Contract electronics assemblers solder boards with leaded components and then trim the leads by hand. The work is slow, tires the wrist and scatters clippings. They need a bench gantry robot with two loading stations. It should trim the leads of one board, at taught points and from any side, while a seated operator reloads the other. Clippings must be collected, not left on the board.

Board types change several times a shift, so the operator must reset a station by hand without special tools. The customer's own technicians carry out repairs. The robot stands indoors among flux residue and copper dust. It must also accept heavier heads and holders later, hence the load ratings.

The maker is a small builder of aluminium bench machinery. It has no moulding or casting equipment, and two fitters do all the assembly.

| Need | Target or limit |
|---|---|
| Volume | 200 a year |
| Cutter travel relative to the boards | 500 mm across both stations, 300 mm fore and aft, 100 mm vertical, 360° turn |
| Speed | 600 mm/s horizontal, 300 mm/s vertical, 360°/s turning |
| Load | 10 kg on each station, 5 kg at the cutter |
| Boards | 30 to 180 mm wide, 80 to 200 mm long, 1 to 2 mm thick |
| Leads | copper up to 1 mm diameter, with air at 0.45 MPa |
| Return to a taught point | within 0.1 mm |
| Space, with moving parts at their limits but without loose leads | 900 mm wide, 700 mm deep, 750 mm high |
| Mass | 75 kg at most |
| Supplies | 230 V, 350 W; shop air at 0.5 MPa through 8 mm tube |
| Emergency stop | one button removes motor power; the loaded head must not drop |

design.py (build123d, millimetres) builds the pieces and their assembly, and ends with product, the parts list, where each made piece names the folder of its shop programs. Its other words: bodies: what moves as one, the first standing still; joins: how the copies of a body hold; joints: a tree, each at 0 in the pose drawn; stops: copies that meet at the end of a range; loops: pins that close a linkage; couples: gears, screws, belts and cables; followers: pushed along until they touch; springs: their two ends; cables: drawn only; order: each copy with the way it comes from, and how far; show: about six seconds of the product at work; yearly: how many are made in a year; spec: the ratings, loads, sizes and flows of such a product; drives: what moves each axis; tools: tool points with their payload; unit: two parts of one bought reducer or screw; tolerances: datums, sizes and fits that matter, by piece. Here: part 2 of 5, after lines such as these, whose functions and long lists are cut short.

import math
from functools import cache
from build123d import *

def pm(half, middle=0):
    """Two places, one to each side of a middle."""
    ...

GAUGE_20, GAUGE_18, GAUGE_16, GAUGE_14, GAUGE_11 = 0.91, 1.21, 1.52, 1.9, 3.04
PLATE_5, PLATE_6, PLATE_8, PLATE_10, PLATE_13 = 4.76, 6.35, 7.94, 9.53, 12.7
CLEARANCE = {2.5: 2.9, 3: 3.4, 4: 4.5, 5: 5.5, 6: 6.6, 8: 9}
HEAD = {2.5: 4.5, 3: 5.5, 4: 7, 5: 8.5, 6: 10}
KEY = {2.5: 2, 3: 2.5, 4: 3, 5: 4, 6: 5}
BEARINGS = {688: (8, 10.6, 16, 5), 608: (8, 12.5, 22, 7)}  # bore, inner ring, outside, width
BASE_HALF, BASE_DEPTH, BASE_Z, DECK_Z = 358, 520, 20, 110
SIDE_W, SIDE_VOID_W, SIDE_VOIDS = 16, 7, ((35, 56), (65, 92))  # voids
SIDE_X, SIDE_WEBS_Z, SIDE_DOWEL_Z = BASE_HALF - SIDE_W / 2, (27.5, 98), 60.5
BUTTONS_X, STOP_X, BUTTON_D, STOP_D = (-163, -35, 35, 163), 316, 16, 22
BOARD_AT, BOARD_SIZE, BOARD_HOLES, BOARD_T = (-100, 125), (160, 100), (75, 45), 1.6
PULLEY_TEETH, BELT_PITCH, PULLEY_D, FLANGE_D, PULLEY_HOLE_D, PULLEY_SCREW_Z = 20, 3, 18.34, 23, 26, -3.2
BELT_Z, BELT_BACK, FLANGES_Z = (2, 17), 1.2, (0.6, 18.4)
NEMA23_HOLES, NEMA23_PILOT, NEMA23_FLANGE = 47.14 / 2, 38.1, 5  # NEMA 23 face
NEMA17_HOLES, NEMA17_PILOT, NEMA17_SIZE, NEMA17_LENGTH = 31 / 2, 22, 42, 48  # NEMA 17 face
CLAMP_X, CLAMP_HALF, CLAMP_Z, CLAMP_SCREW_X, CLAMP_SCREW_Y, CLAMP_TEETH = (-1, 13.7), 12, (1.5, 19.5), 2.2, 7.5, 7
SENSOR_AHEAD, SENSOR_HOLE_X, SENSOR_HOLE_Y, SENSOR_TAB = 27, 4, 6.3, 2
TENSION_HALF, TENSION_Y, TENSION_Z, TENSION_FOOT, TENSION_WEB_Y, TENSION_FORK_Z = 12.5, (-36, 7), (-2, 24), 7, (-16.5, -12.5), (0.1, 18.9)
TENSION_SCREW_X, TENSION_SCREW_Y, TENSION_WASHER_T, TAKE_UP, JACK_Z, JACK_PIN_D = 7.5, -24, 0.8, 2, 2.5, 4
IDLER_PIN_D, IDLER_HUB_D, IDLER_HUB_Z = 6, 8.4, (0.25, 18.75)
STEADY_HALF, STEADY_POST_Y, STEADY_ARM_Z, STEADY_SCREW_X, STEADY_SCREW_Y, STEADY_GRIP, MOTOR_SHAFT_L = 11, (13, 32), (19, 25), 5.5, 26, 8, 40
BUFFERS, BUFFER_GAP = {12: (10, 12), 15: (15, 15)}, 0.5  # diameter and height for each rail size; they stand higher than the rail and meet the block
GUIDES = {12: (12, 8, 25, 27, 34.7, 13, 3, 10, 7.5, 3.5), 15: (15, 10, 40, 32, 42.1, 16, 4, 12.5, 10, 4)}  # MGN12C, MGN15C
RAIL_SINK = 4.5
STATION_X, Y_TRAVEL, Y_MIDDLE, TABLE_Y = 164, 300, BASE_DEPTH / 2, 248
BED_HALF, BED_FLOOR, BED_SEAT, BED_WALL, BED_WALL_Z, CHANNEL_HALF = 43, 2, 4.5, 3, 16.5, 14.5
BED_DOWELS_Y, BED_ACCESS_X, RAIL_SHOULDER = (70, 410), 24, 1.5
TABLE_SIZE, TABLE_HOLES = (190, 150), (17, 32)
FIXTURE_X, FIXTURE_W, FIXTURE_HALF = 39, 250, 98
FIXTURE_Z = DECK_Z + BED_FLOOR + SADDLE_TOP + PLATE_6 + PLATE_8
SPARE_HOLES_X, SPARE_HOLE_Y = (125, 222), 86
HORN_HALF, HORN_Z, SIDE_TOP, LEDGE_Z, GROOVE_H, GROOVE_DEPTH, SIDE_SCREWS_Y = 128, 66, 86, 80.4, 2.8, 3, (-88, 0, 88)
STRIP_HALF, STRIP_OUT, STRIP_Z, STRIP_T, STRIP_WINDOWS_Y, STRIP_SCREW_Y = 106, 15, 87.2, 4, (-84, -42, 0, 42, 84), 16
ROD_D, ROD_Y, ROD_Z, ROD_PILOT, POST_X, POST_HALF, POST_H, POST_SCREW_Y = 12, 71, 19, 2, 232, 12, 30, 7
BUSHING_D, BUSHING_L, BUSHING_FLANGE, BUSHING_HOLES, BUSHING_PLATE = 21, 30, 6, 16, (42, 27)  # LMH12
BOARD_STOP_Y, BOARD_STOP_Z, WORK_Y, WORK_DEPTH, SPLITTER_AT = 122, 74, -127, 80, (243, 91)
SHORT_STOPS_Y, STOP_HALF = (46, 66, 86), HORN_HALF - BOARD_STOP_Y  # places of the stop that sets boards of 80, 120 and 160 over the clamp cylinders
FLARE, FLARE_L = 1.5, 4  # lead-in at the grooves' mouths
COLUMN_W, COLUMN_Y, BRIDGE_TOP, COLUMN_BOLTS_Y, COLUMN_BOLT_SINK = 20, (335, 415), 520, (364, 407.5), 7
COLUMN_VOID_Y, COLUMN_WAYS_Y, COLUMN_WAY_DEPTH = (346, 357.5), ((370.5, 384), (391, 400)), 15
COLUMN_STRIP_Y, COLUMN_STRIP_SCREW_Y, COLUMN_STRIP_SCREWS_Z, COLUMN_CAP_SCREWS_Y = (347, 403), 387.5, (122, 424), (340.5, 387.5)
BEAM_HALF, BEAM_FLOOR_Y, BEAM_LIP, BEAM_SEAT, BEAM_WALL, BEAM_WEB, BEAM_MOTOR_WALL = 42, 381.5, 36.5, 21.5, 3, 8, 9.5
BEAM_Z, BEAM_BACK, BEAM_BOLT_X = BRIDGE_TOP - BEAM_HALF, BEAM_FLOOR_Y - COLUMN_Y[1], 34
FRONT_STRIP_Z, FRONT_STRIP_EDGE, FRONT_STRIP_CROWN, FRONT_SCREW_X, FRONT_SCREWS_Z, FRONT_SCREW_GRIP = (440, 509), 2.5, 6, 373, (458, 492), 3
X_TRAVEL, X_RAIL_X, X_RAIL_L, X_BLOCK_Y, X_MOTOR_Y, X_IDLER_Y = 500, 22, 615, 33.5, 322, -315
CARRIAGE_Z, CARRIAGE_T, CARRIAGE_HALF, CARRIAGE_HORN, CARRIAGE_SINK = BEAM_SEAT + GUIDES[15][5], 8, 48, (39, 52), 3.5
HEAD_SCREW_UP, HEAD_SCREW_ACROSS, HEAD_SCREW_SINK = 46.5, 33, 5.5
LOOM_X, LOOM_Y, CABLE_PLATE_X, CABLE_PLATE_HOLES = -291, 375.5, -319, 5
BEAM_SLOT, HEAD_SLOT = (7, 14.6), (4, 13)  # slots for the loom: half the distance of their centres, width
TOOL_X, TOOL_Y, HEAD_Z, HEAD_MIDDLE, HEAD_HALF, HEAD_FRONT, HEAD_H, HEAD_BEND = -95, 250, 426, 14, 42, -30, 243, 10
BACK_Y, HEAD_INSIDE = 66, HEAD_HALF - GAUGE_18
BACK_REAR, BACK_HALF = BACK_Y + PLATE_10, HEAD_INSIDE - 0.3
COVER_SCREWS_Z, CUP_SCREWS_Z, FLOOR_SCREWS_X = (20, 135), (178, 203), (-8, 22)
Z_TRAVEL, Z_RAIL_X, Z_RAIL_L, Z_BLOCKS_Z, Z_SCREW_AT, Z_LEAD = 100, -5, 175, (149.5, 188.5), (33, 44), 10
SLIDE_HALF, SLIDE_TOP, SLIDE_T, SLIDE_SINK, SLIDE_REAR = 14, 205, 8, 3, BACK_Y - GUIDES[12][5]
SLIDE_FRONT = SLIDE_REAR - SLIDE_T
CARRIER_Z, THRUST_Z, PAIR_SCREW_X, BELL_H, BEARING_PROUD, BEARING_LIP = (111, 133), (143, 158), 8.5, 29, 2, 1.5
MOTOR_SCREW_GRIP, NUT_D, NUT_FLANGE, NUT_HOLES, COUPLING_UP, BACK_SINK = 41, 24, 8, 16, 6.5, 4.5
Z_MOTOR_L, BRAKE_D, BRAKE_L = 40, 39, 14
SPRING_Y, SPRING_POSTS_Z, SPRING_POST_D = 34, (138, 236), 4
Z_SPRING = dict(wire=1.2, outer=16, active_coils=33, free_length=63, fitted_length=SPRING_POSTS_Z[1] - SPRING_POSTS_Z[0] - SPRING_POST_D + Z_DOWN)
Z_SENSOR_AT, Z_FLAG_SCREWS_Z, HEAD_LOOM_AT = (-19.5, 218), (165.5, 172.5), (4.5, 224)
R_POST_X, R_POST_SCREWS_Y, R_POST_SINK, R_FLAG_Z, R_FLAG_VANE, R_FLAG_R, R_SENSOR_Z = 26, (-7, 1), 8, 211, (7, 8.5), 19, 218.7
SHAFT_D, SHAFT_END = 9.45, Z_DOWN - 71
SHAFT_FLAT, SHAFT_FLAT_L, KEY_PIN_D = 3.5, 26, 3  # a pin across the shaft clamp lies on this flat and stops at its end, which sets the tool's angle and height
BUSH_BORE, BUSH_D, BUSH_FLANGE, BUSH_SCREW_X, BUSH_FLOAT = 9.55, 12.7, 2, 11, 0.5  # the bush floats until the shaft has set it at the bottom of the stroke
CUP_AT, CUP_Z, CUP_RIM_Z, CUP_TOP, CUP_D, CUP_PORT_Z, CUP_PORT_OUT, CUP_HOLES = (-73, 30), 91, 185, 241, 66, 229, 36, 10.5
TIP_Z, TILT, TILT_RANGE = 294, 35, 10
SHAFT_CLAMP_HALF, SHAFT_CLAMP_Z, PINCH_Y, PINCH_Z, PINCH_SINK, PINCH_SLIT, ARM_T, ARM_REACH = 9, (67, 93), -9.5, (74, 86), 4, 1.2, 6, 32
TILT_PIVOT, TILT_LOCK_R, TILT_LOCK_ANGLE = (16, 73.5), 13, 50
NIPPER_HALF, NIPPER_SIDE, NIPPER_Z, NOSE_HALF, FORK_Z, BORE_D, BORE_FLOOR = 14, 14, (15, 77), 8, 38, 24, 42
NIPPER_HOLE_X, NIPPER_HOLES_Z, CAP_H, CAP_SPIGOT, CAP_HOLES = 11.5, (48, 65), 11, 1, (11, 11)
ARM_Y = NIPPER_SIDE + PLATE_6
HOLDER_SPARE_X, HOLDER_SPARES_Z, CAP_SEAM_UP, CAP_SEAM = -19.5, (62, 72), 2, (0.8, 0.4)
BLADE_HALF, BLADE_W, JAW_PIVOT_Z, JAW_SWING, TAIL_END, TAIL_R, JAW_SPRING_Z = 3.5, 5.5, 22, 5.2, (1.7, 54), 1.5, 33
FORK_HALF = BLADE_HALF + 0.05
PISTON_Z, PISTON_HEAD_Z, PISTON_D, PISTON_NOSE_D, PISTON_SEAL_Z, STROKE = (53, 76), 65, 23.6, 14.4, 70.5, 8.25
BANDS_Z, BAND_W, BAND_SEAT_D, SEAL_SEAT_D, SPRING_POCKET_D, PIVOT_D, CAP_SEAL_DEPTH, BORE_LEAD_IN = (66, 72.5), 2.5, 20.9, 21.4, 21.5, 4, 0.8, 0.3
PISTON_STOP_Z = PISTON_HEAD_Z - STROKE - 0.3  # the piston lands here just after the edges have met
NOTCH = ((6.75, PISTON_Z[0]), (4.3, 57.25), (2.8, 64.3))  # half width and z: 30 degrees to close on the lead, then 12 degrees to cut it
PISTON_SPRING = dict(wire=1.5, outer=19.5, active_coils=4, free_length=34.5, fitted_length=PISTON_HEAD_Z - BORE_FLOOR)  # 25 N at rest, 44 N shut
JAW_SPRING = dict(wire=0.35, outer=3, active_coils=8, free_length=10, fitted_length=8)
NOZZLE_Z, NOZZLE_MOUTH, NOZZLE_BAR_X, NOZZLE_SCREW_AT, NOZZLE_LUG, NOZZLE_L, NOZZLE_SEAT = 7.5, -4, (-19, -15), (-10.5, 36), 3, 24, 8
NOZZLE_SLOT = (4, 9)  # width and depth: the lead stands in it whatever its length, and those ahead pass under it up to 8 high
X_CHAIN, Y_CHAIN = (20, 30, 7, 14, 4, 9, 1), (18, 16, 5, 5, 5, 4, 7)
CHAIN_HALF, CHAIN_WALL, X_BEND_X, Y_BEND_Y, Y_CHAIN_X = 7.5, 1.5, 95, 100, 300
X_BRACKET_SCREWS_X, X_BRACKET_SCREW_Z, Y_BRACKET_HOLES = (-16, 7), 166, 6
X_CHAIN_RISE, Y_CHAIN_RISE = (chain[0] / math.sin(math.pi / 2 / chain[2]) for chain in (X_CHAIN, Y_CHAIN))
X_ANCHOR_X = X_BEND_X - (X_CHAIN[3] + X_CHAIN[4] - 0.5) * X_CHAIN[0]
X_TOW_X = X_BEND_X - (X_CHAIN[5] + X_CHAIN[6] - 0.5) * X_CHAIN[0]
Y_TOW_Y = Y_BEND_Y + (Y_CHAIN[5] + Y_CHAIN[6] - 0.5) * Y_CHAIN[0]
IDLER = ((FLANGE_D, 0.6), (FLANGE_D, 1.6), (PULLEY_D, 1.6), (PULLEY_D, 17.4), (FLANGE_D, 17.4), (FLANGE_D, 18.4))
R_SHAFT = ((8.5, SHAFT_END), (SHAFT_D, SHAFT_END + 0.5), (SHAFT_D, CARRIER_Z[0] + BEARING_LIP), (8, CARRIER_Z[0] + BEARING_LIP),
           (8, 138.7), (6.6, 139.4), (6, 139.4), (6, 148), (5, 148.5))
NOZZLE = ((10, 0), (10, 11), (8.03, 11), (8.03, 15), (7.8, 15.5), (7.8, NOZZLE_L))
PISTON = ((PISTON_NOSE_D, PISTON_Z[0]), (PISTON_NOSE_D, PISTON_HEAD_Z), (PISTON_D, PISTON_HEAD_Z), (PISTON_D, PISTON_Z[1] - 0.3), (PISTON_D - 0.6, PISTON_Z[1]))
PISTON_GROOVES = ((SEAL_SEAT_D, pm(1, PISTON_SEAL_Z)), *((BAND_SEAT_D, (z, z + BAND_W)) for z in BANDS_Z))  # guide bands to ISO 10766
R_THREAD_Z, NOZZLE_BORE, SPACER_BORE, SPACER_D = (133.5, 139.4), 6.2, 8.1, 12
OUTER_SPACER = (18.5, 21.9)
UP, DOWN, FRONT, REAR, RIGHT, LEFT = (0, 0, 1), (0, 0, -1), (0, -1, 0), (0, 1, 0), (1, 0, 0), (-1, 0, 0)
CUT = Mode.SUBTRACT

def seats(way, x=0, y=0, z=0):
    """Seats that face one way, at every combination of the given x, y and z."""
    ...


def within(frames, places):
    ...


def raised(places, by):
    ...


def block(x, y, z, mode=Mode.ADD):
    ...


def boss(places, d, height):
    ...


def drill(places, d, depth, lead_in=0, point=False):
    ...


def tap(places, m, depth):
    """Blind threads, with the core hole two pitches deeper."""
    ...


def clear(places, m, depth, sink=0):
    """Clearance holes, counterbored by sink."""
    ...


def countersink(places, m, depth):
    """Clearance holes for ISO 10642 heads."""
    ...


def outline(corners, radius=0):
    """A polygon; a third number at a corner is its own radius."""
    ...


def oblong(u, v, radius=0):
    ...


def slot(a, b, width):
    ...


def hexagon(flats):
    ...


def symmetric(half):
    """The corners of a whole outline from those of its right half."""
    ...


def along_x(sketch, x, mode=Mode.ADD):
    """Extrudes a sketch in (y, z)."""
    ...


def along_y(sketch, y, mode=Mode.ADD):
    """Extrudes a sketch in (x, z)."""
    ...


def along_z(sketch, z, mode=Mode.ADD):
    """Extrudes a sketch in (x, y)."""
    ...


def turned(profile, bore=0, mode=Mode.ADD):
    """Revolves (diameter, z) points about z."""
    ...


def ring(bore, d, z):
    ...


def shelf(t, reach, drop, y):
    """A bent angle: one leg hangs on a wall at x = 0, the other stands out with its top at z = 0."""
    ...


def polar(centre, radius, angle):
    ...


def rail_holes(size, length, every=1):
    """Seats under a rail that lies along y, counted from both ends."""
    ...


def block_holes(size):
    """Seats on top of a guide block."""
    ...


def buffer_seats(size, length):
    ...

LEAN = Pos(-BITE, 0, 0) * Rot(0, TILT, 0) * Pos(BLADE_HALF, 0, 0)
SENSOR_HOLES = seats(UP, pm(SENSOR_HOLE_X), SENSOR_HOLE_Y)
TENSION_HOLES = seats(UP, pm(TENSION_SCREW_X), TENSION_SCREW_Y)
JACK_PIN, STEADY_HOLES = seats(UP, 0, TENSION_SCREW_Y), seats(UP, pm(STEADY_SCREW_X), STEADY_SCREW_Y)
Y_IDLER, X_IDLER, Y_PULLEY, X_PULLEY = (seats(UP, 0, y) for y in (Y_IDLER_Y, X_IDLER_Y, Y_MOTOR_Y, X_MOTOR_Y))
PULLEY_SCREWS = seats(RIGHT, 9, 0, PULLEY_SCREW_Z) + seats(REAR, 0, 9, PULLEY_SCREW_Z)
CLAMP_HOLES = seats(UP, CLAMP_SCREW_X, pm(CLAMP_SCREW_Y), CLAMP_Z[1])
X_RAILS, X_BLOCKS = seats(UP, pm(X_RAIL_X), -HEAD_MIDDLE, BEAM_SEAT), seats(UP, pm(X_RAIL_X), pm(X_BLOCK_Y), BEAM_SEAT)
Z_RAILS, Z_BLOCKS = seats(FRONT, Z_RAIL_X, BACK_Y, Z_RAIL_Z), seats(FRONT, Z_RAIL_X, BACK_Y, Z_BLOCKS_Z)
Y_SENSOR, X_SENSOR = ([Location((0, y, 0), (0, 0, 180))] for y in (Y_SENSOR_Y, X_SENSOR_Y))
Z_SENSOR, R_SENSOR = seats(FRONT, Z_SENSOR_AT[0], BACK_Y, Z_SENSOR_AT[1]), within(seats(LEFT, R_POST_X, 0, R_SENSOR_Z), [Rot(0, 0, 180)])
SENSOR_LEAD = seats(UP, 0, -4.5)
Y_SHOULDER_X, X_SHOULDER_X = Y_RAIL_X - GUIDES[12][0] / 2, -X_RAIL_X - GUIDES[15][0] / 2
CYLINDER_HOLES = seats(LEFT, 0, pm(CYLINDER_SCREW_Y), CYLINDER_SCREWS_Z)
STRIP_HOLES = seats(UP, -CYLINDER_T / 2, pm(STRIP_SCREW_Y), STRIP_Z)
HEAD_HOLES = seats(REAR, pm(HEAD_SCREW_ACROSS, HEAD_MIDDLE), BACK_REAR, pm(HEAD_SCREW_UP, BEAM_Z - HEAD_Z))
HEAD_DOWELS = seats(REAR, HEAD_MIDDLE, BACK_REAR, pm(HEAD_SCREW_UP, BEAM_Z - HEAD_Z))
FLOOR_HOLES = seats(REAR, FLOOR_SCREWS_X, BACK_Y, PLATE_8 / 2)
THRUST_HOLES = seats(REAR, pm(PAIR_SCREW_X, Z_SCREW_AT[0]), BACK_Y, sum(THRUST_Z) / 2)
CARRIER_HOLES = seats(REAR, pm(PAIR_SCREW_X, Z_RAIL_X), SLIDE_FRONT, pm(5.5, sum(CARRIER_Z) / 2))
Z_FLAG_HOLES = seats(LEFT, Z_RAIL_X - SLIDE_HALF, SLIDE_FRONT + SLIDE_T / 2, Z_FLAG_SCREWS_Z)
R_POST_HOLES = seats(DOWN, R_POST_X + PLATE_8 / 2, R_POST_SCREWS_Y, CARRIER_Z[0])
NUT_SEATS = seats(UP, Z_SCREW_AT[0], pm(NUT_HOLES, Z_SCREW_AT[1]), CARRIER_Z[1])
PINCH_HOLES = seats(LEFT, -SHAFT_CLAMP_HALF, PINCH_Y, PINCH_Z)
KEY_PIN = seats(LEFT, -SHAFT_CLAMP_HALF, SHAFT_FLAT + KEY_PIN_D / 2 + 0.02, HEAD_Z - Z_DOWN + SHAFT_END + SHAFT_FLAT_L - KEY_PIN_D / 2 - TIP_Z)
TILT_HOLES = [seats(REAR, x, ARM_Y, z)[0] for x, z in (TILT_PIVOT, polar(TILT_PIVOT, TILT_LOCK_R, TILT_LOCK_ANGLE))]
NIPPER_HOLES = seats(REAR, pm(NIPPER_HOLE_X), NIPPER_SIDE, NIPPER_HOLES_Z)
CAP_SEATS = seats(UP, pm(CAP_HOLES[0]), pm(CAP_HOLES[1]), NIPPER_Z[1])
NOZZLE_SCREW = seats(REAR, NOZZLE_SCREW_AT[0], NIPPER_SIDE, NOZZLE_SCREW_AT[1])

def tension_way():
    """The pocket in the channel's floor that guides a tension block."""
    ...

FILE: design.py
# Fixtures

@cache
def make_fixture_base():
    with BuildPart() as base:
        along_z(oblong((0, FIXTURE_W), pm(FIXTURE_HALF), 1), (-PLATE_8, 0))
        countersink(seats(UP, pm(TABLE_HOLES[0], STATION_X - FIXTURE_X), pm(TABLE_HOLES[1])), 5, PLATE_8)
        countersink(seats(DOWN, PLATE_8 / 2 + 0.5, SIDE_SCREWS_Y, -PLATE_8), 3, PLATE_8)
        for side in pm(1):
            countersink(seats(DOWN, POST_X + PLATE_8 / 2, pm(POST_SCREW_Y, side * ROD_Y), -PLATE_8), 3, PLATE_8)
            tap(seats(RIGHT, FIXTURE_W, pm(Y_BRACKET_HOLES, side * (Y_TOW_Y - TABLE_Y)), -PLATE_8 / 2), 3, 7.5)
        drill(seats(UP, SPLITTER_AT[0], pm(SPLITTER_AT[1])) + seats(UP, SPARE_HOLES_X, pm(SPARE_HOLE_Y)), 4, PLATE_8)
    return base.part


def side_plate(foot_z):
    """A board rail. The groove's upper lip is cut away where the clamp strip comes down."""
    shape = symmetric([(FIXTURE_HALF, foot_z), (FIXTURE_HALF, HORN_Z, 8), (HORN_HALF, HORN_Z), (HORN_HALF, SIDE_TOP)])
    groove = (PLATE_8 - GROOVE_DEPTH, PLATE_8)
    with BuildPart() as plate:
        along_x(outline(shape), (0, PLATE_8))
        block(groove, pm(HORN_HALF), (LEDGE_Z, LEDGE_Z + GROOVE_H), CUT)
        block(groove, pm(STRIP_HALF + 2), (LEDGE_Z, SIDE_TOP), CUT)
        for end in pm(1):
            with BuildSketch(Plane.XZ.offset(end * (HORN_HALF - FLARE_L))):
                add(oblong(groove, (LEDGE_Z, LEDGE_Z + GROOVE_H)))
            with BuildSketch(Plane.XZ.offset(end * HORN_HALF)):
                add(oblong((groove[0] - FLARE, groove[1]), (LEDGE_Z - FLARE, LEDGE_Z + GROOVE_H + FLARE)))
            loft(ruled=True, mode=CUT)
        drill(CYLINDER_HOLES + seats(LEFT, 0, pm(BOARD_STOP_Y), BOARD_STOP_Z), 3, PLATE_8)
    return plate.part


@cache
def make_fixed_side_plate():
    with BuildPart() as plate:
        add(side_plate(0))
        drill(seats(RIGHT, PLATE_8, pm(ROD_Y), ROD_Z), ROD_D + 0.1, ROD_PILOT, 0.3)
        clear(seats(LEFT, 0, pm(ROD_Y), ROD_Z), 5, PLATE_8)
        tap(seats(DOWN, PLATE_8 / 2 + 0.5, SIDE_SCREWS_Y), 3, 9)
        drill(seats(LEFT, 0, [y for half in SHORT_STOPS_Y for y in pm(half)], BOARD_STOP_Z), 3, PLATE_8)
    return plate.part


@cache
def make_sliding_side_plate():
    with BuildPart() as plate:
        add(side_plate(1))
        drill(seats(RIGHT, PLATE_8, pm(ROD_Y), ROD_Z), BUSHING_D + 0.02, PLATE_8)
        for y in pm(ROD_Y):
            drill(seats(LEFT, 0, pm(BUSHING_HOLES, y), ROD_Z), 4, PLATE_8)
    return plate.part


@cache
def make_clamp_strip():
    top, tongue, edge = STRIP_Z + STRIP_T, PLATE_8 - GROOVE_DEPTH + 0.5, LEDGE_Z + BOARD_T
    section = [(-STRIP_OUT, STRIP_Z), (tongue, STRIP_Z), (tongue, edge), (PLATE_8 - 0.4, edge), (PLATE_8 - 0.4, top - 1.8), (-3, top, 0), (-STRIP_OUT, top)]
    with BuildPart() as strip:
        along_y(outline(section, 0.4), pm(STRIP_HALF))
        for y in STRIP_WINDOWS_Y:
            along_z(oblong((-1, 4.6), pm(10, y), 2.1), (STRIP_Z, top), CUT)
        countersink(raised(STRIP_HOLES, STRIP_T), 3, STRIP_T)
    return strip.part


@cache
def make_rod_post():
    with BuildPart() as post:
        along_x(outline(symmetric([(POST_HALF, 0), (POST_HALF, POST_H, 2)])), (0, PLATE_8))
        drill(seats(LEFT, 0, 0, ROD_Z), ROD_D + 0.02, PLATE_8, 0.3)
        drill(seats(UP, PLATE_8 / 2, 0, POST_H), 4, POST_H - ROD_Z)
        tap(seats(DOWN, PLATE_8 / 2, pm(POST_SCREW_Y)), 3, 9)
    return post.part


@cache
def make_lock_block():
    with BuildPart() as lock:
        along_x(oblong(pm(BUSHING_PLATE[0] / 2), pm(BUSHING_PLATE[1] / 2), 5), (-PLATE_8, 0))
        drill(seats(RIGHT), ROD_D + 0.5, PLATE_8)
        clear(seats(RIGHT, 0, pm(BUSHING_HOLES)), 4, PLATE_8)
        drill(seats(UP, -PLATE_8 / 2, 0, BUSHING_PLATE[1] / 2), 4, BUSHING_PLATE[1] / 2)
    return lock.part


@cache
def make_board_stop():
    with BuildPart() as stop:
        along_x(oblong(pm(STOP_HALF), (HORN_Z + 2, SIDE_TOP), 1), (0, PLATE_5))
        clear(seats(LEFT, 0, 0, BOARD_STOP_Z), 3, PLATE_5)
    return stop.part


@cache
def make_y_chain_bracket():
    screw_z = FIXTURE_Z - PLATE_8 / 2 - DECK_Z - Y_CHAIN_RISE
    with BuildPart() as bracket:
        shelf(GAUGE_11, 19, 5 - screw_z, pm(Y_BRACKET_HOLES + 5))
        drill(seats(UP, Y_CHAIN_X - FIXTURE_X - FIXTURE_W), 3, GAUGE_11)
        clear(seats(LEFT, 0, pm(Y_BRACKET_HOLES), screw_z), 3, GAUGE_11)
    return bracket.part


# Bridge

@cache
def make_right_column():
    outside, height = BASE_HALF + COLUMN_W, (BASE_Z, BRIDGE_TOP)
    with BuildPart() as column:
        along_z(oblong((BASE_HALF, outside), COLUMN_Y, 1.5), height)
        along_z(oblong((BASE_HALF + 5, outside - 5), COLUMN_VOID_Y, 2), height, CUT)
        for way in COLUMN_WAYS_Y:
            along_z(oblong((BASE_HALF - 3, BASE_HALF + COLUMN_WAY_DEPTH), way, 1.5), height, CUT)
        clear(seats(RIGHT, outside, COLUMN_BOLTS_Y, SIDE_WEBS_Z), 6, COLUMN_W, COLUMN_BOLT_SINK)
        clear(seats(RIGHT, outside, COLUMN_BOLTS_Y, pm(BEAM_BOLT_X, BEAM_Z)), 5, COLUMN_W, COLUMN_BOLT_SINK)
        drill(seats(RIGHT, outside, COLUMN_BOLTS_Y, SIDE_DOWEL_Z), 5.02, COLUMN_W, 0.3)
        tap(seats(FRONT, FRONT_SCREW_X, COLUMN_Y[0], FRONT_SCREWS_Z), 3, 6.5)
        tap(seats(LEFT, BASE_HALF, COLUMN_STRIP_SCREW_Y, COLUMN_STRIP_SCREWS_Z), 3, 6.5)
        tap(seats(UP, BASE_HALF + COLUMN_W / 2, COLUMN_CAP_SCREWS_Y, BRIDGE_TOP), 3, 5.5)
    return column.part


@cache
def make_left_column():
    with BuildPart() as column:
        mirror(make_right_column(), Plane.YZ)
    return column.part


@cache
def make_column_strip():
    with BuildPart() as strip:
        along_x(oblong(COLUMN_STRIP_Y, (DECK_Z + 0.5, BEAM_Z - BEAM_HALF - 0.5), 1), pm(GAUGE_16 / 2))
        clear(seats(RIGHT, GAUGE_16 / 2, COLUMN_STRIP_SCREW_Y, COLUMN_STRIP_SCREWS_Z), 3, GAUGE_16)
    return strip.part


@cache
def make_column_cap():
    with BuildPart() as cap:
        along_z(oblong(pm(COLUMN_W / 2 + 1), COLUMN_Y, 1.5), (0, GAUGE_16))
        clear(seats(DOWN, 0, COLUMN_CAP_SCREWS_Y), 3, GAUGE_16)
    return cap.part


@cache
def make_beam():
    lip, length, web, back = BEAM_HALF - BEAM_WALL, pm(BASE_HALF), BEAM_SEAT - BEAM_WEB, BEAM_BACK + BEAM_WALL
    section = symmetric([(BEAM_HALF, BEAM_BACK, 1.5), (BEAM_HALF, BEAM_LIP, 1.5), (lip, BEAM_LIP), (lip, BEAM_SEAT), (CHANNEL_HALF, BEAM_SEAT), (CHANNEL_HALF, 0)])
    rear_void = symmetric([(lip, -BEAM_MOTOR_WALL), (lip, back + 9), (BEAM_BOLT_X - 4.5, back + 9), (BEAM_BOLT_X - 4.5, back)])
    loom_z = BEAM_FLOOR_Y - LOOM_Y
    with BuildPart() as beam:
        along_y(outline(section, 0.6), length)
        along_y(outline(rear_void, 1), length, CUT)
        for side in pm(1):
            along_y(oblong((side * (CHANNEL_HALF + BEAM_WALL), side * lip), (BEAM_WEB - BEAM_MOTOR_WALL, web), 1), length, CUT)
        drill(within(X_RAILS, rail_holes(15, X_RAIL_L, 2)), 3, BEAM_WEB)
        drill(within(X_RAILS, buffer_seats(15, X_RAIL_L)), 4, BEAM_WEB)
        block((X_SHOULDER_X - 3.5, X_SHOULDER_X), length, (BEAM_SEAT, BEAM_SEAT + RAIL_SHOULDER))
        along_z(X_IDLER[0] * tension_way(), (TENSION_Z[0], 0), CUT)
        drill(within(X_IDLER, TENSION_HOLES) + within(X_PULLEY, STEADY_HOLES), 4, BEAM_MOTOR_WALL)
        drill(raised(within(X_IDLER, JACK_PIN), TENSION_Z[0]), JACK_PIN_D - 0.02, BEAM_MOTOR_WALL + TENSION_Z[0], 0.3)
        drill(within(X_SENSOR, SENSOR_HOLES), 3, BEAM_MOTOR_WALL)
        drill(within(X_SENSOR, SENSOR_LEAD), 7, BEAM_MOTOR_WALL)
        along_z(oblong(pm(29), pm(29, X_MOTOR_Y), 3.5), (BEAM_BACK, back + 1), CUT)  # motor window
        drill(seats(DOWN, 0, X_MOTOR_Y, -BEAM_MOTOR_WALL), NEMA23_PILOT + 0.2, 2)
        drill(seats(DOWN, 0, X_MOTOR_Y, -BEAM_MOTOR_WALL), PULLEY_HOLE_D, BEAM_MOTOR_WALL)
        drill(seats(DOWN, pm(NEMA23_HOLES), pm(NEMA23_HOLES, X_MOTOR_Y), -BEAM_MOTOR_WALL), 4, BEAM_WEB)
        along_x(slot(*((y, loom_z) for y in pm(BEAM_SLOT[0], -LOOM_X)), BEAM_SLOT[1]), (lip - 1, BEAM_HALF), CUT)
        drill(seats(RIGHT, BEAM_HALF, (*pm(CABLE_PLATE_HOLES, -CABLE_PLATE_X), -X_ANCHOR_X), loom_z), 3, BEAM_WALL)
        bolts_z = [BEAM_FLOOR_Y - y for y in COLUMN_BOLTS_Y]
        tap(seats(FRONT, pm(BEAM_BOLT_X), -BASE_HALF, bolts_z) + seats(REAR, pm(BEAM_BOLT_X), BASE_HALF, bolts_z), 5, 13.5)
    return beam.part


@cache
def make_front_strip():
    back, (low, high) = COLUMN_Y[0], FRONT_STRIP_Z
    with BuildPart() as strip:
        with BuildSketch(Plane.YZ):
            with BuildLine():
                Polyline((back - FRONT_STRIP_EDGE, low), (back, low), (back, high), (back - FRONT_STRIP_EDGE, high))
                ThreePointArc((back - FRONT_STRIP_EDGE, high), (back - FRONT_STRIP_CROWN, (low + high) / 2), (back - FRONT_STRIP_EDGE, low))
            make_face()
        extrude(amount=BASE_HALF + COLUMN_W, both=True)
        clear(seats(FRONT, pm(FRONT_SCREW_X), back - FRONT_STRIP_CROWN, FRONT_SCREWS_Z), 3, FRONT_STRIP_CROWN, FRONT_STRIP_CROWN - FRONT_SCREW_GRIP)
    return strip.part


@cache
def make_cable_plate():
    with BuildPart() as plate:
        along_z(oblong(pm(12), pm(18), 2), (0, GAUGE_16))
        clear(seats(DOWN, pm(CABLE_PLATE_HOLES)), 3, GAUGE_16)
    return plate.part


@cache
def make_x_carriage():
    """Runs behind the front strip; two horns reach over and under it to the head."""
    horn_z = BEAM_FLOOR_Y - TOOL_Y - BACK_REAR
    shape = [(CARRIAGE_HORN[0], -CARRIAGE_HALF), (CARRIAGE_HORN[1], -HEAD_INSIDE + 2), (CARRIAGE_HORN[1], HEAD_INSIDE - 2), (CARRIAGE_HORN[0], CARRIAGE_HALF)]
    with BuildPart() as carriage:
        along_z(outline(symmetric(shape)), (CARRIAGE_Z, CARRIAGE_Z + CARRIAGE_T))
        for side in pm(1):
            block([side * x for x in CARRIAGE_HORN], pm(HEAD_INSIDE - 2), (CARRIAGE_Z, horn_z))
        clear(raised(within(X_BLOCKS, block_holes(15)), CARRIAGE_T), 3, CARRIAGE_T, CARRIAGE_SINK)
        clear(raised(CLAMP_HOLES, CARRIAGE_Z + CARRIAGE_T - CLAMP_Z[1]), 3, CARRIAGE_T, CARRIAGE_SINK + 2)
        clear(seats(DOWN, pm(HEAD_SCREW_UP), pm(HEAD_SCREW_ACROSS), CARRIAGE_Z), 4, horn_z - CARRIAGE_Z, HEAD_SCREW_SINK)
        drill(seats(UP, pm(HEAD_SCREW_UP), 0, horn_z), 3.98, horn_z - CARRIAGE_Z, 0.3)
    return carriage.part


@cache
def make_belt_post():
    with BuildPart() as post:
        along_z(oblong(CLAMP_X, pm(CLAMP_HALF), 2.5), (CLAMP_Z[1], CARRIAGE_Z))
        clear(raised(CLAMP_HOLES, CARRIAGE_Z - CLAMP_Z[1]), 3, CARRIAGE_Z - CLAMP_Z[1])
    return post.part


# Head

def cover_seats(half, heights):
    return seats(LEFT, HEAD_MIDDLE - half, BACK_Y + PLATE_10 / 2, heights) + seats(RIGHT, HEAD_MIDDLE + half, BACK_Y + PLATE_10 / 2, heights)


def head_plan(inset, rear):
    """The head seen from above, inset from the cover's outside."""
    (left, right), front, radius = pm(HEAD_HALF - inset, HEAD_MIDDLE), HEAD_FRONT + inset, HEAD_BEND + GAUGE_18 - inset
    return outline([(left, front, radius), (right, front, radius), (right, rear), (left, rear)])


def bearing_pair(at, z):
    """One seat, bored 22 M7, for two 608 bearings, and the motor's four screws. The upper bearing stands proud; it centres the motor bell, which clamps it."""
    outside = BEARINGS[608][2]
    drill(seats(UP, *at, z[1]), outside - 3, z[1] - z[0])
    drill(seats(UP, *at, z[1]), outside - 0.02, z[1] - z[0] - BEARING_LIP, 0.3)
    clear(seats(DOWN, pm(NEMA17_HOLES, at[0]), pm(NEMA17_HOLES, at[1]), z[0]), 3, z[1] - z[0], z[1] - z[0] + BELL_H - MOTOR_SCREW_GRIP)


@cache
def make_back_plate():
    with BuildPart() as plate:
        block(pm(BACK_HALF, HEAD_MIDDLE), (BACK_Y, BACK_REAR), (0, HEAD_H - GAUGE_18 - 0.8))
        drill(within(Z_RAILS, rail_holes(12, Z_RAIL_L, 2)) + within(Z_SENSOR, SENSOR_HOLES), 3, PLATE_10)
        drill(within(Z_RAILS, buffer_seats(12, Z_RAIL_L)) + seats(FRONT, Z_RAIL_X, BACK_Y, SPRING_POSTS_Z[1]), 4, PLATE_10)
        drill(HEAD_HOLES + seats(REAR, X_BRACKET_SCREWS_X, BACK_REAR, X_BRACKET_SCREW_Z), 4, PLATE_10)
        drill(HEAD_DOWELS, 4.02, PLATE_10, 0.3)
        clear(raised(FLOOR_HOLES, PLATE_10), 3, PLATE_10, BACK_SINK)
        clear(raised(THRUST_HOLES, PLATE_10), 4, PLATE_10, BACK_SINK)
        along_y(slot(*((HEAD_LOOM_AT[0], z) for z in pm(HEAD_SLOT[0], HEAD_LOOM_AT[1])), HEAD_SLOT[1]), (BACK_Y, BACK_REAR), CUT)
        tap(cover_seats(BACK_HALF, COVER_SCREWS_Z + CUP_SCREWS_Z), 3, 7)
    return plate.part


@cache
def make_head_floor():
    with BuildPart() as floor:
        along_z(head_plan(GAUGE_18 + 0.4, BACK_Y), (0, PLATE_8))
        drill(seats(DOWN), 15, PLATE_8)
        drill(seats(DOWN, pm(BUSH_SCREW_X)), 3, PLATE_8)
        drill(seats(DOWN, *Z_SCREW_AT), 15, PLATE_8)  # the short ball screw hangs free in it
        tap(FLOOR_HOLES, 3, 8)
    return floor.part


@cache
def make_thrust_block():
    with BuildPart() as housing:
        block(pm(NEMA17_SIZE / 2, Z_SCREW_AT[0]), (Z_SCREW_AT[1] - NEMA17_SIZE / 2, BACK_Y), THRUST_Z)
        bearing_pair(Z_SCREW_AT, THRUST_Z)
        tap(THRUST_HOLES, 4, 8.2)
    return housing.part


@cache
def make_motor_bell():
    with BuildPart() as bell:
        along_z(oblong(pm(NEMA17_SIZE / 2), pm(NEMA17_SIZE / 2), 4), (0, BELL_H))
        drill(seats(DOWN), 20.4, BELL_H)
        drill(seats(DOWN), BEARINGS[608][2] + 0.04, BEARING_PROUD, 0.3)
        drill(seats(UP, 0, 0, BELL_H), NEMA17_PILOT + 0.2, 2.5, 0.3)
        clear(seats(UP, pm(NEMA17_HOLES), pm(NEMA17_HOLES), BELL_H), 3, BELL_H)
        drill(seats(FRONT, 0, -NEMA17_SIZE / 2, COUPLING_UP + 10), 18, NEMA17_SIZE / 2)  # reaches the coupling's screws
    return bell.part


@cache
def make_z_slide():
    with BuildPart() as slide:
        block(pm(SLIDE_HALF, Z_RAIL_X), (SLIDE_FRONT, SLIDE_REAR), (CARRIER_Z[0], SLIDE_TOP))
        clear(raised(within(Z_BLOCKS, block_holes(12)), SLIDE_T), 3, SLIDE_T, SLIDE_SINK)
        clear(raised(CARRIER_HOLES, SLIDE_T), 4, SLIDE_T)
        drill(seats(FRONT, Z_RAIL_X, SLIDE_FRONT, SPRING_POSTS_Z[0]), 4, SLIDE_T)
        tap(Z_FLAG_HOLES, 3, 6.5)
    return slide.part


@cache
def make_z_carrier():
    """Holds the bearings of the R shaft and the ball nut."""
    half, (left, right), height = NEMA17_SIZE / 2, pm(16, Z_SCREW_AT[0]), CARRIER_Z[1] - CARRIER_Z[0]
    shape = [(-half, -half), (half, -half), (R_POST_X + 10, -13), (R_POST_X + 10, 10, 8), (right, 23), (right, BACK_Y - 1.5), (left, BACK_Y - 1.5),
             (left, SLIDE_FRONT, 6), (-half, SLIDE_FRONT, 1)]
    with BuildPart() as carrier:
        along_z(outline(shape, 4), CARRIER_Z)
        bearing_pair((0, 0), CARRIER_Z)
        drill(seats(UP, *Z_SCREW_AT, CARRIER_Z[1]), NUT_D + 0.6, height, 0.3)
        tap(NUT_SEATS, 4, 10)
        tap(CARRIER_HOLES, 4, 9.5)
        clear(R_POST_HOLES, 3, height, R_POST_SINK)
    return carrier.part


def spacer(bore, d, z):
    """A ring between the two bearings of a housing."""
    with BuildPart() as part:
        ring(bore, d, (0, z[1] - z[0] + BEARING_PROUD - BEARING_LIP - 2 * BEARINGS[608][3]))
    return part.part


@cache
def make_r_spacer():
    return spacer(SPACER_BORE, SPACER_D, CARRIER_Z)


@cache
def make_r_outer_spacer():
    return spacer(*OUTER_SPACER, CARRIER_Z)


@cache
def make_z_spacer():
    return spacer(SPACER_BORE, SPACER_D, THRUST_Z)


@cache
def make_z_outer_spacer():
    return spacer(*OUTER_SPACER, THRUST_Z)


@cache
def make_r_shaft():
    with BuildPart() as shaft:
        turned(R_SHAFT)
        block(pm(SHAFT_D / 2), (SHAFT_FLAT, SHAFT_D), (SHAFT_END, SHAFT_END + SHAFT_FLAT_L), CUT)
    return shaft.part


@cache
def make_r_flag():
    """A half disc: the sensor is dark on one side of zero and lit on the other, so homing always unwinds the hoses."""
    with BuildPart() as flag:
        boss(seats(UP, z=R_FLAG_VANE[0]), 2 * R_FLAG_R, R_FLAG_VANE[1] - R_FLAG_VANE[0])
        block(pm(R_FLAG_R), (-R_FLAG_R, 0), R_FLAG_VANE, CUT)
        boss(seats(UP), 14, R_FLAG_VANE[1])
        drill(seats(DOWN), 5.02, R_FLAG_VANE[1], 0.3)
        drill(seats(LEFT, -7, 0, 3.5), 4, 7)
    return flag.part


@cache
def make_r_sensor_post():
    with BuildPart() as post:
        block((R_POST_X, R_POST_X + PLATE_8), (R_POST_SCREWS_Y[0] - 4.5, R_POST_SCREWS_Y[1] + 4.5), (CARRIER_Z[1], R_SENSOR_Z + 9))
        drill(within(R_SENSOR, SENSOR_HOLES), 3, PLATE_8)
        tap(raised(R_POST_HOLES, CARRIER_Z[0] - CARRIER_Z[1]), 3, 7)
    return post.part


@cache
def make_z_flag():
    edge, foot, (low, high) = Z_RAIL_X - SLIDE_HALF, Z_FLAG_SCREWS_Z[0] - 5, (Z_SENSOR_AT[1] - 9, Z_SENSOR_AT[1] + 2)
    shape = [(SLIDE_FRONT, foot), (SLIDE_REAR, foot), (SLIDE_REAR, low), (BACK_Y - 6, low), (BACK_Y - 6, high), (SLIDE_FRONT, high)]
    with BuildPart() as flag:
        along_x(outline(shape, 1), (edge - GAUGE_20, edge))
        clear(raised(Z_FLAG_HOLES, GAUGE_20), 3, GAUGE_20)
    return flag.part


def coil(spring):
    with BuildPart() as tube:
        ring(spring["outer"] - 2 * spring["wire"], spring["outer"], (0, spring["fitted_length"]))
    return tube.part


@cache
def make_z_spring():
    return coil(Z_SPRING)


@cache
def make_head_cover():
    with BuildPart() as cover:
        along_z(head_plan(0, BACK_REAR), (0, HEAD_H))
        along_z(head_plan(GAUGE_18, BACK_REAR), (0, HEAD_H), CUT)
        drill(cover_seats(HEAD_HALF, COVER_SCREWS_Z + CUP_SCREWS_Z), 3.8, GAUGE_18)
    return cover.part


@cache
def make_head_lid():
    with BuildPart() as lid:
        along_z(head_plan(GAUGE_18, BACK_REAR), (HEAD_H - GAUGE_18, HEAD_H))
    return lid.part


@cache
def make_cup_bracket():
    """Drawn from the cover's left face, with x toward the cup and y to the front."""
    reach, ahead, top = HEAD_MIDDLE - HEAD_HALF - CUP_AT[0], BACK_Y + PLATE_10 / 2 - CUP_AT[1], CUP_TOP + GAUGE_11
    arm = [(10, -5), (20, -5), (reach + 20, ahead - 12, 4), (reach + 20, ahead + 10, 4), (reach - 22, ahead + 10, 4), (14, 45), (10, 45)]
    with BuildPart() as bracket:
        shelf(GAUGE_11, 10, top - CUP_SCREWS_Z[0] + 8, (-5, 45))
        along_z(outline(arm), (-GAUGE_11, 0))
        clear(seats(UP, pm(CUP_HOLES, reach), ahead), 4, GAUGE_11)
        clear(seats(LEFT, 0, 0, [z - top for z in CUP_SCREWS_Z]), 3, GAUGE_11)
    return bracket.part


@cache
def make_x_chain_bracket():
    """Drawn from the back plate, with x to the rear and y to the left."""
    screw_z = X_BRACKET_SCREW_Z + HEAD_Z - BRIDGE_TOP - X_CHAIN_RISE
    reach = LOOM_Y - TOOL_Y - BACK_REAR
    with BuildPart() as bracket:
        shelf(GAUGE_11, reach + X_CHAIN[1] / 2 + 2, 8 - screw_z, (-X_BRACKET_SCREWS_X[1] - 6, -X_BRACKET_SCREWS_X[0] + 6))
        drill(seats(UP, reach, TOOL_X - X_TOW_X), 3, GAUGE_11)
        clear(seats(LEFT, 0, [-x for x in X_BRACKET_SCREWS_X], screw_z), 4, GAUGE_11)
    return bracket.part


# Tool

@cache
def make_shaft_clamp():
    front = PINCH_Y - 5.5
    lock_ends = [polar(TILT_PIVOT, TILT_LOCK_R, angle) for angle in (TILT_LOCK_ANGLE - 0.8, TILT_LOCK_ANGLE - TILT_RANGE + 0.8)]
    with BuildPart() as clamp:
        block(pm(SHAFT_CLAMP_HALF), (front, ARM_Y + ARM_T), SHAFT_CLAMP_Z)
        along_y(outline([(0, SHAFT_CLAMP_Z[0]), (ARM_REACH, SHAFT_CLAMP_Z[0], 8), (ARM_REACH, SHAFT_CLAMP_Z[1], 4), (0, SHAFT_CLAMP_Z[1])]), (ARM_Y, ARM_Y + ARM_T))
        drill(seats(UP, 0, 0, SHAFT_CLAMP_Z[1]), SHAFT_D + 0.02, SHAFT_CLAMP_Z[1] - SHAFT_CLAMP_Z[0], 0.4)
        drill(PINCH_HOLES, 4, 2 * SHAFT_CLAMP_HALF)
        drill(KEY_PIN, KEY_PIN_D - 0.02, 2 * SHAFT_CLAMP_HALF, 0.3)
        clear(PINCH_HOLES, 4, SHAFT_CLAMP_HALF, PINCH_SINK)
        block(pm(PINCH_SLIT / 2), (front, 0), SHAFT_CLAMP_Z, CUT)
        drill(raised(TILT_HOLES[:1], ARM_T), 4.3, ARM_T)
        along_y(slot(*lock_ends, 4.4), (ARM_Y, ARM_Y + ARM_T), CUT)
    return clamp.part

@cache
def make_nipper_holder():
    low, high = NIPPER_HOLES_Z[0] - 4, NIPPER_HOLES_Z[1] + 6
    shape = [(NIPPER_HALF + 1, low), (NIPPER_HALF + 1, high), (-NIPPER_HALF, high, 4), (-26, 88, 5), (-37, 88, 5), (-37, 66, 5), (-NIPPER_HALF - 1, 55, 4), (-NIPPER_HALF - 1, low)]
    with BuildPart() as holder:
        along_y(outline(shape, 2), (NIPPER_SIDE, ARM_Y))
        clear(raised(NIPPER_HOLES, PLATE_6), 2.5, PLATE_6)
        drill(within([LEAN.inverse()], TILT_HOLES), 4, PLATE_6)
        drill(seats(REAR, HOLDER_SPARE_X, ARM_Y, HOLDER_SPARES_Z), 3, PLATE_6)
    return holder.part


@cache
def make_nipper_body():
    mouth = seats(UP, 0, 0, NIPPER_Z[1])
    shape = symmetric([(NOSE_HALF, NIPPER_Z[0], 1.5), (NOSE_HALF, JAW_PIVOT_Z + 5, 3.5), (NIPPER_HALF, JAW_PIVOT_Z + 11, 2), (NIPPER_HALF, NIPPER_Z[1])])
    with BuildPart() as body:
        along_y(outline(shape), pm(NIPPER_SIDE))
        along_y(oblong(pm(FORK_HALF), (0, FORK_Z)), pm(NIPPER_SIDE), CUT)
        drill(mouth, PISTON_NOSE_D + 0.6, NIPPER_Z[1] - FORK_Z + 4)
        drill(mouth, SPRING_POCKET_D, NIPPER_Z[1] - BORE_FLOOR)
        drill(raised(mouth, -CAP_SEAL_DEPTH), BORE_D, NIPPER_Z[1] - CAP_SEAL_DEPTH - PISTON_STOP_Z, BORE_LEAD_IN)
        drill(mouth, BORE_D + 2.4, CAP_SEAL_DEPTH)  # seat of the cap's O-ring
        tap(CAP_SEATS, 2.5, 6)
        tap(NIPPER_HOLES + seats(FRONT, pm(NIPPER_HOLE_X), -NIPPER_SIDE, NIPPER_HOLES_Z), 2.5, 4.6)
        tap(NOZZLE_SCREW, 3, 6)
        drill(seats(LEFT, -NOSE_HALF, 0, JAW_PIVOT_Z), PIVOT_D, 2 * NOSE_HALF)
    return body.part


@cache
def make_nipper_cap():
    top, seam, (width, depth) = NIPPER_Z[1] + CAP_H, NIPPER_Z[1] + CAP_SEAM_UP, CAP_SEAM
    with BuildPart() as cap:
        for z, inset in (((NIPPER_Z[1], seam), 0), ((seam, seam + width), depth), ((seam + width, top), 0)):
            along_z(oblong(pm(NIPPER_HALF - inset), pm(NIPPER_SIDE - inset), 3 - inset), z)
        boss(seats(DOWN, 0, 0, NIPPER_Z[1]), BORE_D - 0.1, CAP_SPIGOT)
        clear(raised(CAP_SEATS, CAP_H), 2.5, CAP_H)
        drill(seats(UP, 0, 0, top), 5, CAP_H + CAP_SPIGOT)  # M5 air port
    return cap.part


@cache
def make_piston():
    """Its greased notch squeezes the tails of the blades. At 4.5 bar 204 N of air, less spring and seal, give 280 N at the edges with friction 0.17; 1 mm copper takes 240."""
    with BuildPart() as piston:
        turned(PISTON)
        for root, z in PISTON_GROOVES:
            turned(((BORE_D, z[0]), (BORE_D, z[1])), root, CUT)
        along_x(outline(symmetric([*NOTCH[:-1], (*NOTCH[-1], 2)])), pm(BORE_D / 2), CUT)
    return piston.part


@cache
def make_piston_spring():
    return coil(PISTON_SPRING)


@cache
def make_jaw_spring():
    return coil(JAW_SPRING)


@cache
def make_nozzle_bracket():
    outer, end = NIPPER_SIDE + NOZZLE_LUG, NOZZLE_SCREW_AT[1] + 6
    bar = [(-7, NOZZLE_Z - 7, 6), (7, NOZZLE_Z - 7, 6), (outer, NOZZLE_Z + 7, 4), (outer, end), (7, end), (7, NOZZLE_Z + 7, 5), (-7, NOZZLE_Z + 7, 6)]
    with BuildPart() as bracket:
        along_x(outline(bar), NOZZLE_BAR_X)
        block((NOZZLE_BAR_X[0], NOZZLE_SCREW_AT[0] + 4), (NIPPER_SIDE, outer), (end - 18, end))
        along_y(slot((NOZZLE_SCREW_AT[0], NOZZLE_SCREW_AT[1] - 6), (NOZZLE_SCREW_AT[0], NOZZLE_SCREW_AT[1] + 2), CLEARANCE[3]), (NIPPER_SIDE, outer), CUT)
        drill(seats(RIGHT, NOZZLE_BAR_X[1], 0, NOZZLE_Z), NOZZLE_SEAT, NOZZLE_BAR_X[1] - NOZZLE_BAR_X[0], 0.3)
    return bracket.part


@cache
def make_nozzle():
    with BuildPart() as nozzle:
        turned(NOZZLE, NOZZLE_BORE)
        block(pm(NOZZLE[0][0] / 2), pm(NOZZLE_SLOT[0] / 2), (0, NOZZLE_SLOT[1]), CUT)
    return nozzle.part


# Standard parts

@cache
def cap_screw(m, length):
    with BuildPart() as screw:
        turned(((0.77 * m, -length), (m, 0.12 * m - length), (m, 0), (HEAD[m], 0), (HEAD[m], 0.9 * m), (0.9 * HEAD[m], m)))
        along_z(hexagon(KEY[m]), (0.45 * m, m), CUT)
    return screw.part


@cache
def button_screw(m, length):
    with BuildPart() as screw:
        turned(((0.77 * m, -length), (m, 0.12 * m - length), (m, 0), (1.9 * m, 0), (1.9 * m, 0.08 * m), (1.72 * m, 0.22 * m), (0.8 * m, 0.55 * m)))
        along_z(hexagon(0.62 * m), (0.2 * m, m), CUT)
    return screw.part


@cache
def flat_screw(m, length):
    with BuildPart() as screw:
        turned(((0.8 * m, -length), (m, 0.1 * m - length), (m, -0.62 * m), (2.24 * m, 0)))
        along_z(hexagon(0.62 * m), (-0.44 * m, 0), CUT)
    return screw.part


@cache
def set_screw(m, length):
    with BuildPart() as screw:
        turned(((0.77 * m, -length), (m, 0.12 * m - length), (m, 0)))
        along_z(hexagon(m / 2), (-m / 2, 0), CUT)
    return screw.part


@cache
def nut(m, flats, height):
    with BuildPart() as part:
        along_z(hexagon(flats), (0, height))
        drill(seats(DOWN), m, height)
    return part.part


@cache
def dowel(d, length):
    with BuildPart() as pin:
        turned(((0.8 * d, 0), (d, d / 10), (d, length - d / 10), (0.8 * d, length)))
    return pin.part


@cache
def sleeve(bore, d, length):
    with BuildPart() as part:
        ring(bore, d, (0, length))
    return part.part


def inner_ring(size):
    return sleeve(BEARINGS[size][0], BEARINGS[size][1], BEARINGS[size][3])


def outer_ring(size):
    return sleeve(BEARINGS[size][1] + 0.1, *BEARINGS[size][2:])


@cache
def o_ring(bore, cord):
    with BuildPart() as seal:
        Torus((bore + cord) / 2, cord / 2)
    return seal.part


# Bought drive parts

@cache
def guide_rail(size, length):
    width, height = GUIDES[size][:2]
    with BuildPart() as rail:
        along_y(rail_section(size, 0), pm(length / 2))
        clear(raised(rail_holes(size, length), height), 3, height, RAIL_SINK)
    return rail.part


def rail_section(size, play):
    half, top = GUIDES[size][0] / 2 + play, GUIDES[size][1]
    return outline(symmetric([(half, 0), (half, top - 3.6), (half - 1.1, top - 2.5), (half, top - 1.4), (half, top + play)]))


@cache
def guide_block(size):
    width, length, height, ground = GUIDES[size][3:7]
    with BuildPart() as runner:
        block(pm(width / 2), pm(length / 2 - 6.5), (ground, height))
        block(pm(width / 2 - 0.4), pm(length / 2), (ground, height - 0.5))
        along_y(rail_section(size, 0.02), pm(length / 2), CUT)
        drill(block_holes(size), 3, GUIDES[size][9])
    return runner.part


@cache
def stepper_57():
    with BuildPart() as case:
        along_z(oblong(pm(28.2), pm(28.2), 4), (-NEMA23_FLANGE, 0))
        along_z(outline(symmetric([(19, -28.2), (19, -19, 4), (28.2, -19), (28.2, 19), (19, 19, 4), (19, 28.2)])), (-76, -NEMA23_FLANGE))
        boss(seats(UP), NEMA23_PILOT, 1.6)
        turned(((8.04, -72), (8.04, -62.05), (36, -62.05), (36, -11.95), (8.04, -11.95), (8.04, 2)), mode=CUT)
        drill(seats(UP, pm(NEMA23_HOLES), pm(NEMA23_HOLES)), 5, NEMA23_FLANGE)
    return case.part


@cache
def rotor_57():
    with BuildPart() as rotor:
        turned(((8, -71), (8, -62), (35.6, -62), (35.6, -12), (8, -12), (8, MOTOR_SHAFT_L - 0.5), (7, MOTOR_SHAFT_L)))
        block((3.5, 5), pm(4), (3, 16), CUT)
        block(pm(4), (3.5, 5), (3, 16), CUT)
    return rotor.part


@cache
def stepper_42(length, brake=False):
    half = NEMA17_SIZE / 2
    with BuildPart() as case:
        for z, corner in (((-8, 0), 3), ((9 - length, -8), 6), ((-length, 9 - length), 3)):
            along_z(outline(symmetric([(half - corner, -half), (half, corner - half), (half, half - corner), (half - corner, half)])), z)
        boss(seats(UP), NEMA17_PILOT, 2)
        turned(((5.04, -length), (5.04, 8.95 - length), (26, 8.95 - length), (26, -7.95), (5.04, -7.95), (5.04, 2)), mode=CUT)
        drill(seats(UP, pm(NEMA17_HOLES), pm(NEMA17_HOLES)), 3, 5)
        if brake:
            ring(6, BRAKE_D, (-length - BRAKE_L, -length))
    return case.part


@cache
def rotor_42(length, rear):
    with BuildPart() as rotor:
        turned(((5, -length - rear), (5, 9 - length), (25.6, 9 - length), (25.6, -8), (5, -8), (5, 12)))
        block((-3, -2), pm(2.5), (-length - rear, -length - 1), CUT)
    return rotor.part


def belt_grooves():
    drill([Pos(*polar((0, 0), PULLEY_D / 2 - 0.3, k * 360 / PULLEY_TEETH), FLANGES_Z[1] - 1) for k in range(PULLEY_TEETH)], 1.9, FLANGES_Z[1] - FLANGES_Z[0] - 2)


@cache
def pulley():
    with BuildPart() as wheel:
        turned(((18, -7), (18, FLANGES_Z[0]), *IDLER), 8.02)
        belt_grooves()
        drill(PULLEY_SCREWS, 4, 6)
    return wheel.part


@cache
def idler():
    with BuildPart() as wheel:
        turned(IDLER, IDLER_HUB_D + 0.06)
        belt_grooves()
    return wheel.part


@cache
def belt(idler_y, motor_y):
    with BuildPart() as loop:
        along_z(slot((0, idler_y), (0, motor_y), PULLEY_D + 2 * BELT_BACK), BELT_Z)
        along_z(slot((0, idler_y), (0, motor_y), PULLEY_D), BELT_Z, CUT)
    return loop.part


@cache
def ball_screw():
    shoulder, end = THRUST_Z[0] + BEARING_LIP, THRUST_Z[1] + COUPLING_UP
    with BuildPart() as screw:
        turned(((10, 3), (12, 4), (12, shoulder), (8, shoulder), (8, end - 0.1), (6, end - 0.1), (6, end + 9)))
    return screw.part


@cache
def guide_bush():
    with BuildPart() as bush:
        along_z(slot((-BUSH_SCREW_X + 3, 0), (BUSH_SCREW_X - 3, 0), 17), (-BUSH_FLANGE, 0))
        boss(seats(UP), BUSH_D, PLATE_6)
        drill(seats(UP, z=PLATE_6), BUSH_BORE, PLATE_6 + BUSH_FLANGE, 0.4)
        drill(seats(UP, pm(BUSH_SCREW_X)), 3 + 2 * BUSH_FLOAT, BUSH_FLANGE)
    return bush.part


@cache
def ball_nut():
    top = CARRIER_Z[1] + NUT_FLANGE
    with BuildPart() as part:
        turned(((NUT_D, CARRIER_Z[0]), (NUT_D, CARRIER_Z[1]), (41, CARRIER_Z[1]), (41, top)), 12.06)
        for side in pm(1):
            block((side * 15, side * 21), pm(21), (CARRIER_Z[1], top), CUT)
        clear(seats(UP, 0, pm(NUT_HOLES), top), 4, NUT_FLANGE, 4.2)
    return part.part


@cache
def coupling():
    with BuildPart() as part:
        turned(((19, 0), (19, 7), (14, 7), (14, 8), (19, 8), (19, 12), (14, 12), (14, 13), (19, 13), (19, 20)), 5)
        drill(seats(DOWN), 6, 10)
        for z in ((0, 6), (14, 20)):
            block((0, 10), pm(0.4), z, CUT)
            drill(seats(FRONT, 6, -9.5, sum(z) / 2), 4, 5)
    return part.part


@cache
def slot_sensor():
    with BuildPart() as sensor:
        block(pm(6.7), pm(3), (0, 12))
        block(pm(3), pm(3), (4, 12), CUT)
        block(pm(6.7), (3, SENSOR_HOLE_Y + 3), (0, SENSOR_TAB))
        drill(raised(SENSOR_HOLES, SENSOR_TAB), 3.3, SENSOR_TAB)
    return sensor.part


@cache
def turned_unit(profile, bore=0):
    with BuildPart() as unit:
        turned(profile, bore)
    return unit.part


def grommet(d, bore):
    return turned_unit(((d, -SIDE_W), (d, 0), (d + 2, 0), (d + 2, 1.5)), bore)


def spring_post(reach):
    near, far = pm(Z_SPRING["outer"] / 2 + 0.5, reach)
    return turned_unit(((4, -7), (4, 0), (7, 0), (7, near), (SPRING_POST_D, near), (SPRING_POST_D, far), (7, far), (7, far + 2.5)))


def buffer(size):
    return turned_unit(((4, -6), (4, 0), (BUFFERS[size][0], 0), (*BUFFERS[size], 1)))


@cache
def oval_grommet(half, width, depth):
    with BuildPart() as liner:
        along_z(slot((0, -half), (0, half), width), (-depth, 0))
        along_z(slot((0, -half), (0, half), width + 2), (0, 1))
        along_z(slot((0, -half), (0, half), width - 2), (-depth, 1), CUT)
    return liner.part


@cache
def shoulder_screw():
    shoulder = PIVOT_D - 0.03  # f9, as ISO 7379
    with BuildPart() as screw:
        turned(((3, -2 * NOSE_HALF - 5), (3, -2 * NOSE_HALF), (shoulder, -2 * NOSE_HALF), (shoulder, 0), (7, 0), (7, 3, 0.3)))
        along_z(hexagon(2), (1, 3), CUT)
    return screw.part


FOOT = ((8, -8), (8, 0), (28, 0), (24, BASE_Z, 2))
THUMB_SCREW = ((3, -10), (4, -9.5), (4, 0), (7, 0), (7, 3), (12, 3), (12, 7, 0.5))
BULKHEAD = ((10, -20), (10, 0), (14, 0), (14, 4), (10, 4), (10, 11), (7, 11), (7, 12), (10, 12), (10, 13.5))
NIPPER_FITTING = ((5, -4), (5, 0), (8, 0), (8, 5), (9.5, 5), (9.5, 12), (7, 12), (7, 13), (9.5, 13), (9.5, 14.5))
HOSE_FITTING = ((13, -7), (13, 0), (17, 0), (17, 8), (13, 8), (13, 9.5), (17, 9.5), (17, 12, 1))
EJECTOR = ((13, -7), (13, 0), (17, 0), (17, 8), (14, 8), (14, 26), (18, 26), (18, 42), (10, 42), (10, 50))
GLAND = ((12, -15), (12, 0), (15, 0), (15, 3.5), (12, 3.5), (12, 5.5), (16.7, 5.5), (16.7, 16), (12, 22))
BUTTON = ((12, -30), (12, -20), (BUTTON_D, -20), (BUTTON_D, 0), (18.5, 0), (18.5, 0.8), (15, 2), (12.4, 2), (12.4, 1), (11.6, 1), (11.6, 3, 0.8))
STOP_SWITCH = ((19, -37), (19, -18), (STOP_D, -18), (STOP_D, 0), (28, 0), (28, 7, 1.5), (18, 7), (18, 11))
STOP_MUSHROOM = ((26, 11), (32, 13), (32, 21, 3), (16, 23), (15, 22))
ROUND_SOCKET = ((BUTTON_D, -12), (BUTTON_D, 0), (19, 0), (19, 2), (15.5, 2), (15.5, 8), (12.5, 8), (12.5, 1))


@cache
def chain_link(pitch, width, end=False):
    """A cable chain link with eyes at x = 0 and pins at x = pitch. An end link is open on top, and has a screw hole."""
    half, band = width / 2, (CHAIN_HALF + 0.2, pitch - CHAIN_HALF - 0.2)
    with BuildPart() as link:
        for side, way in ((1, REAR), (-1, FRONT)):
            outer, inner = (side * (half - 1.4), side * half), (side * (half - 3), side * (half - 1.6))
            boss(seats(way, 0, outer[0]), 2 * CHAIN_HALF, 1.4)
            block((0, band[1]), outer, pm(CHAIN_HALF))
            boss(seats(way, pitch, inner[0]), 2 * CHAIN_HALF, 1.4)
            block((band[0], pitch), inner, pm(CHAIN_HALF))
            block(band, (side * (half - 3.4), side * half), pm(CHAIN_HALF))
            boss(seats(way, pitch, inner[1]), 4, 1.6)
            drill(seats(way, 0, outer[1]), 4.2, 1.4)
        for level in (-1,) if end else pm(1):
            block(pm(pitch / 2 - 3.7, pitch / 2), pm(half - 3.2), (level * (CHAIN_HALF - CHAIN_WALL), level * CHAIN_HALF))
        if end:
            clear(seats(DOWN, pitch / 2, 0, -CHAIN_HALF), 3, CHAIN_WALL)
    return link.part


# Bought parts of fixtures and tool

ROD_L = POST_X + ROD_PILOT
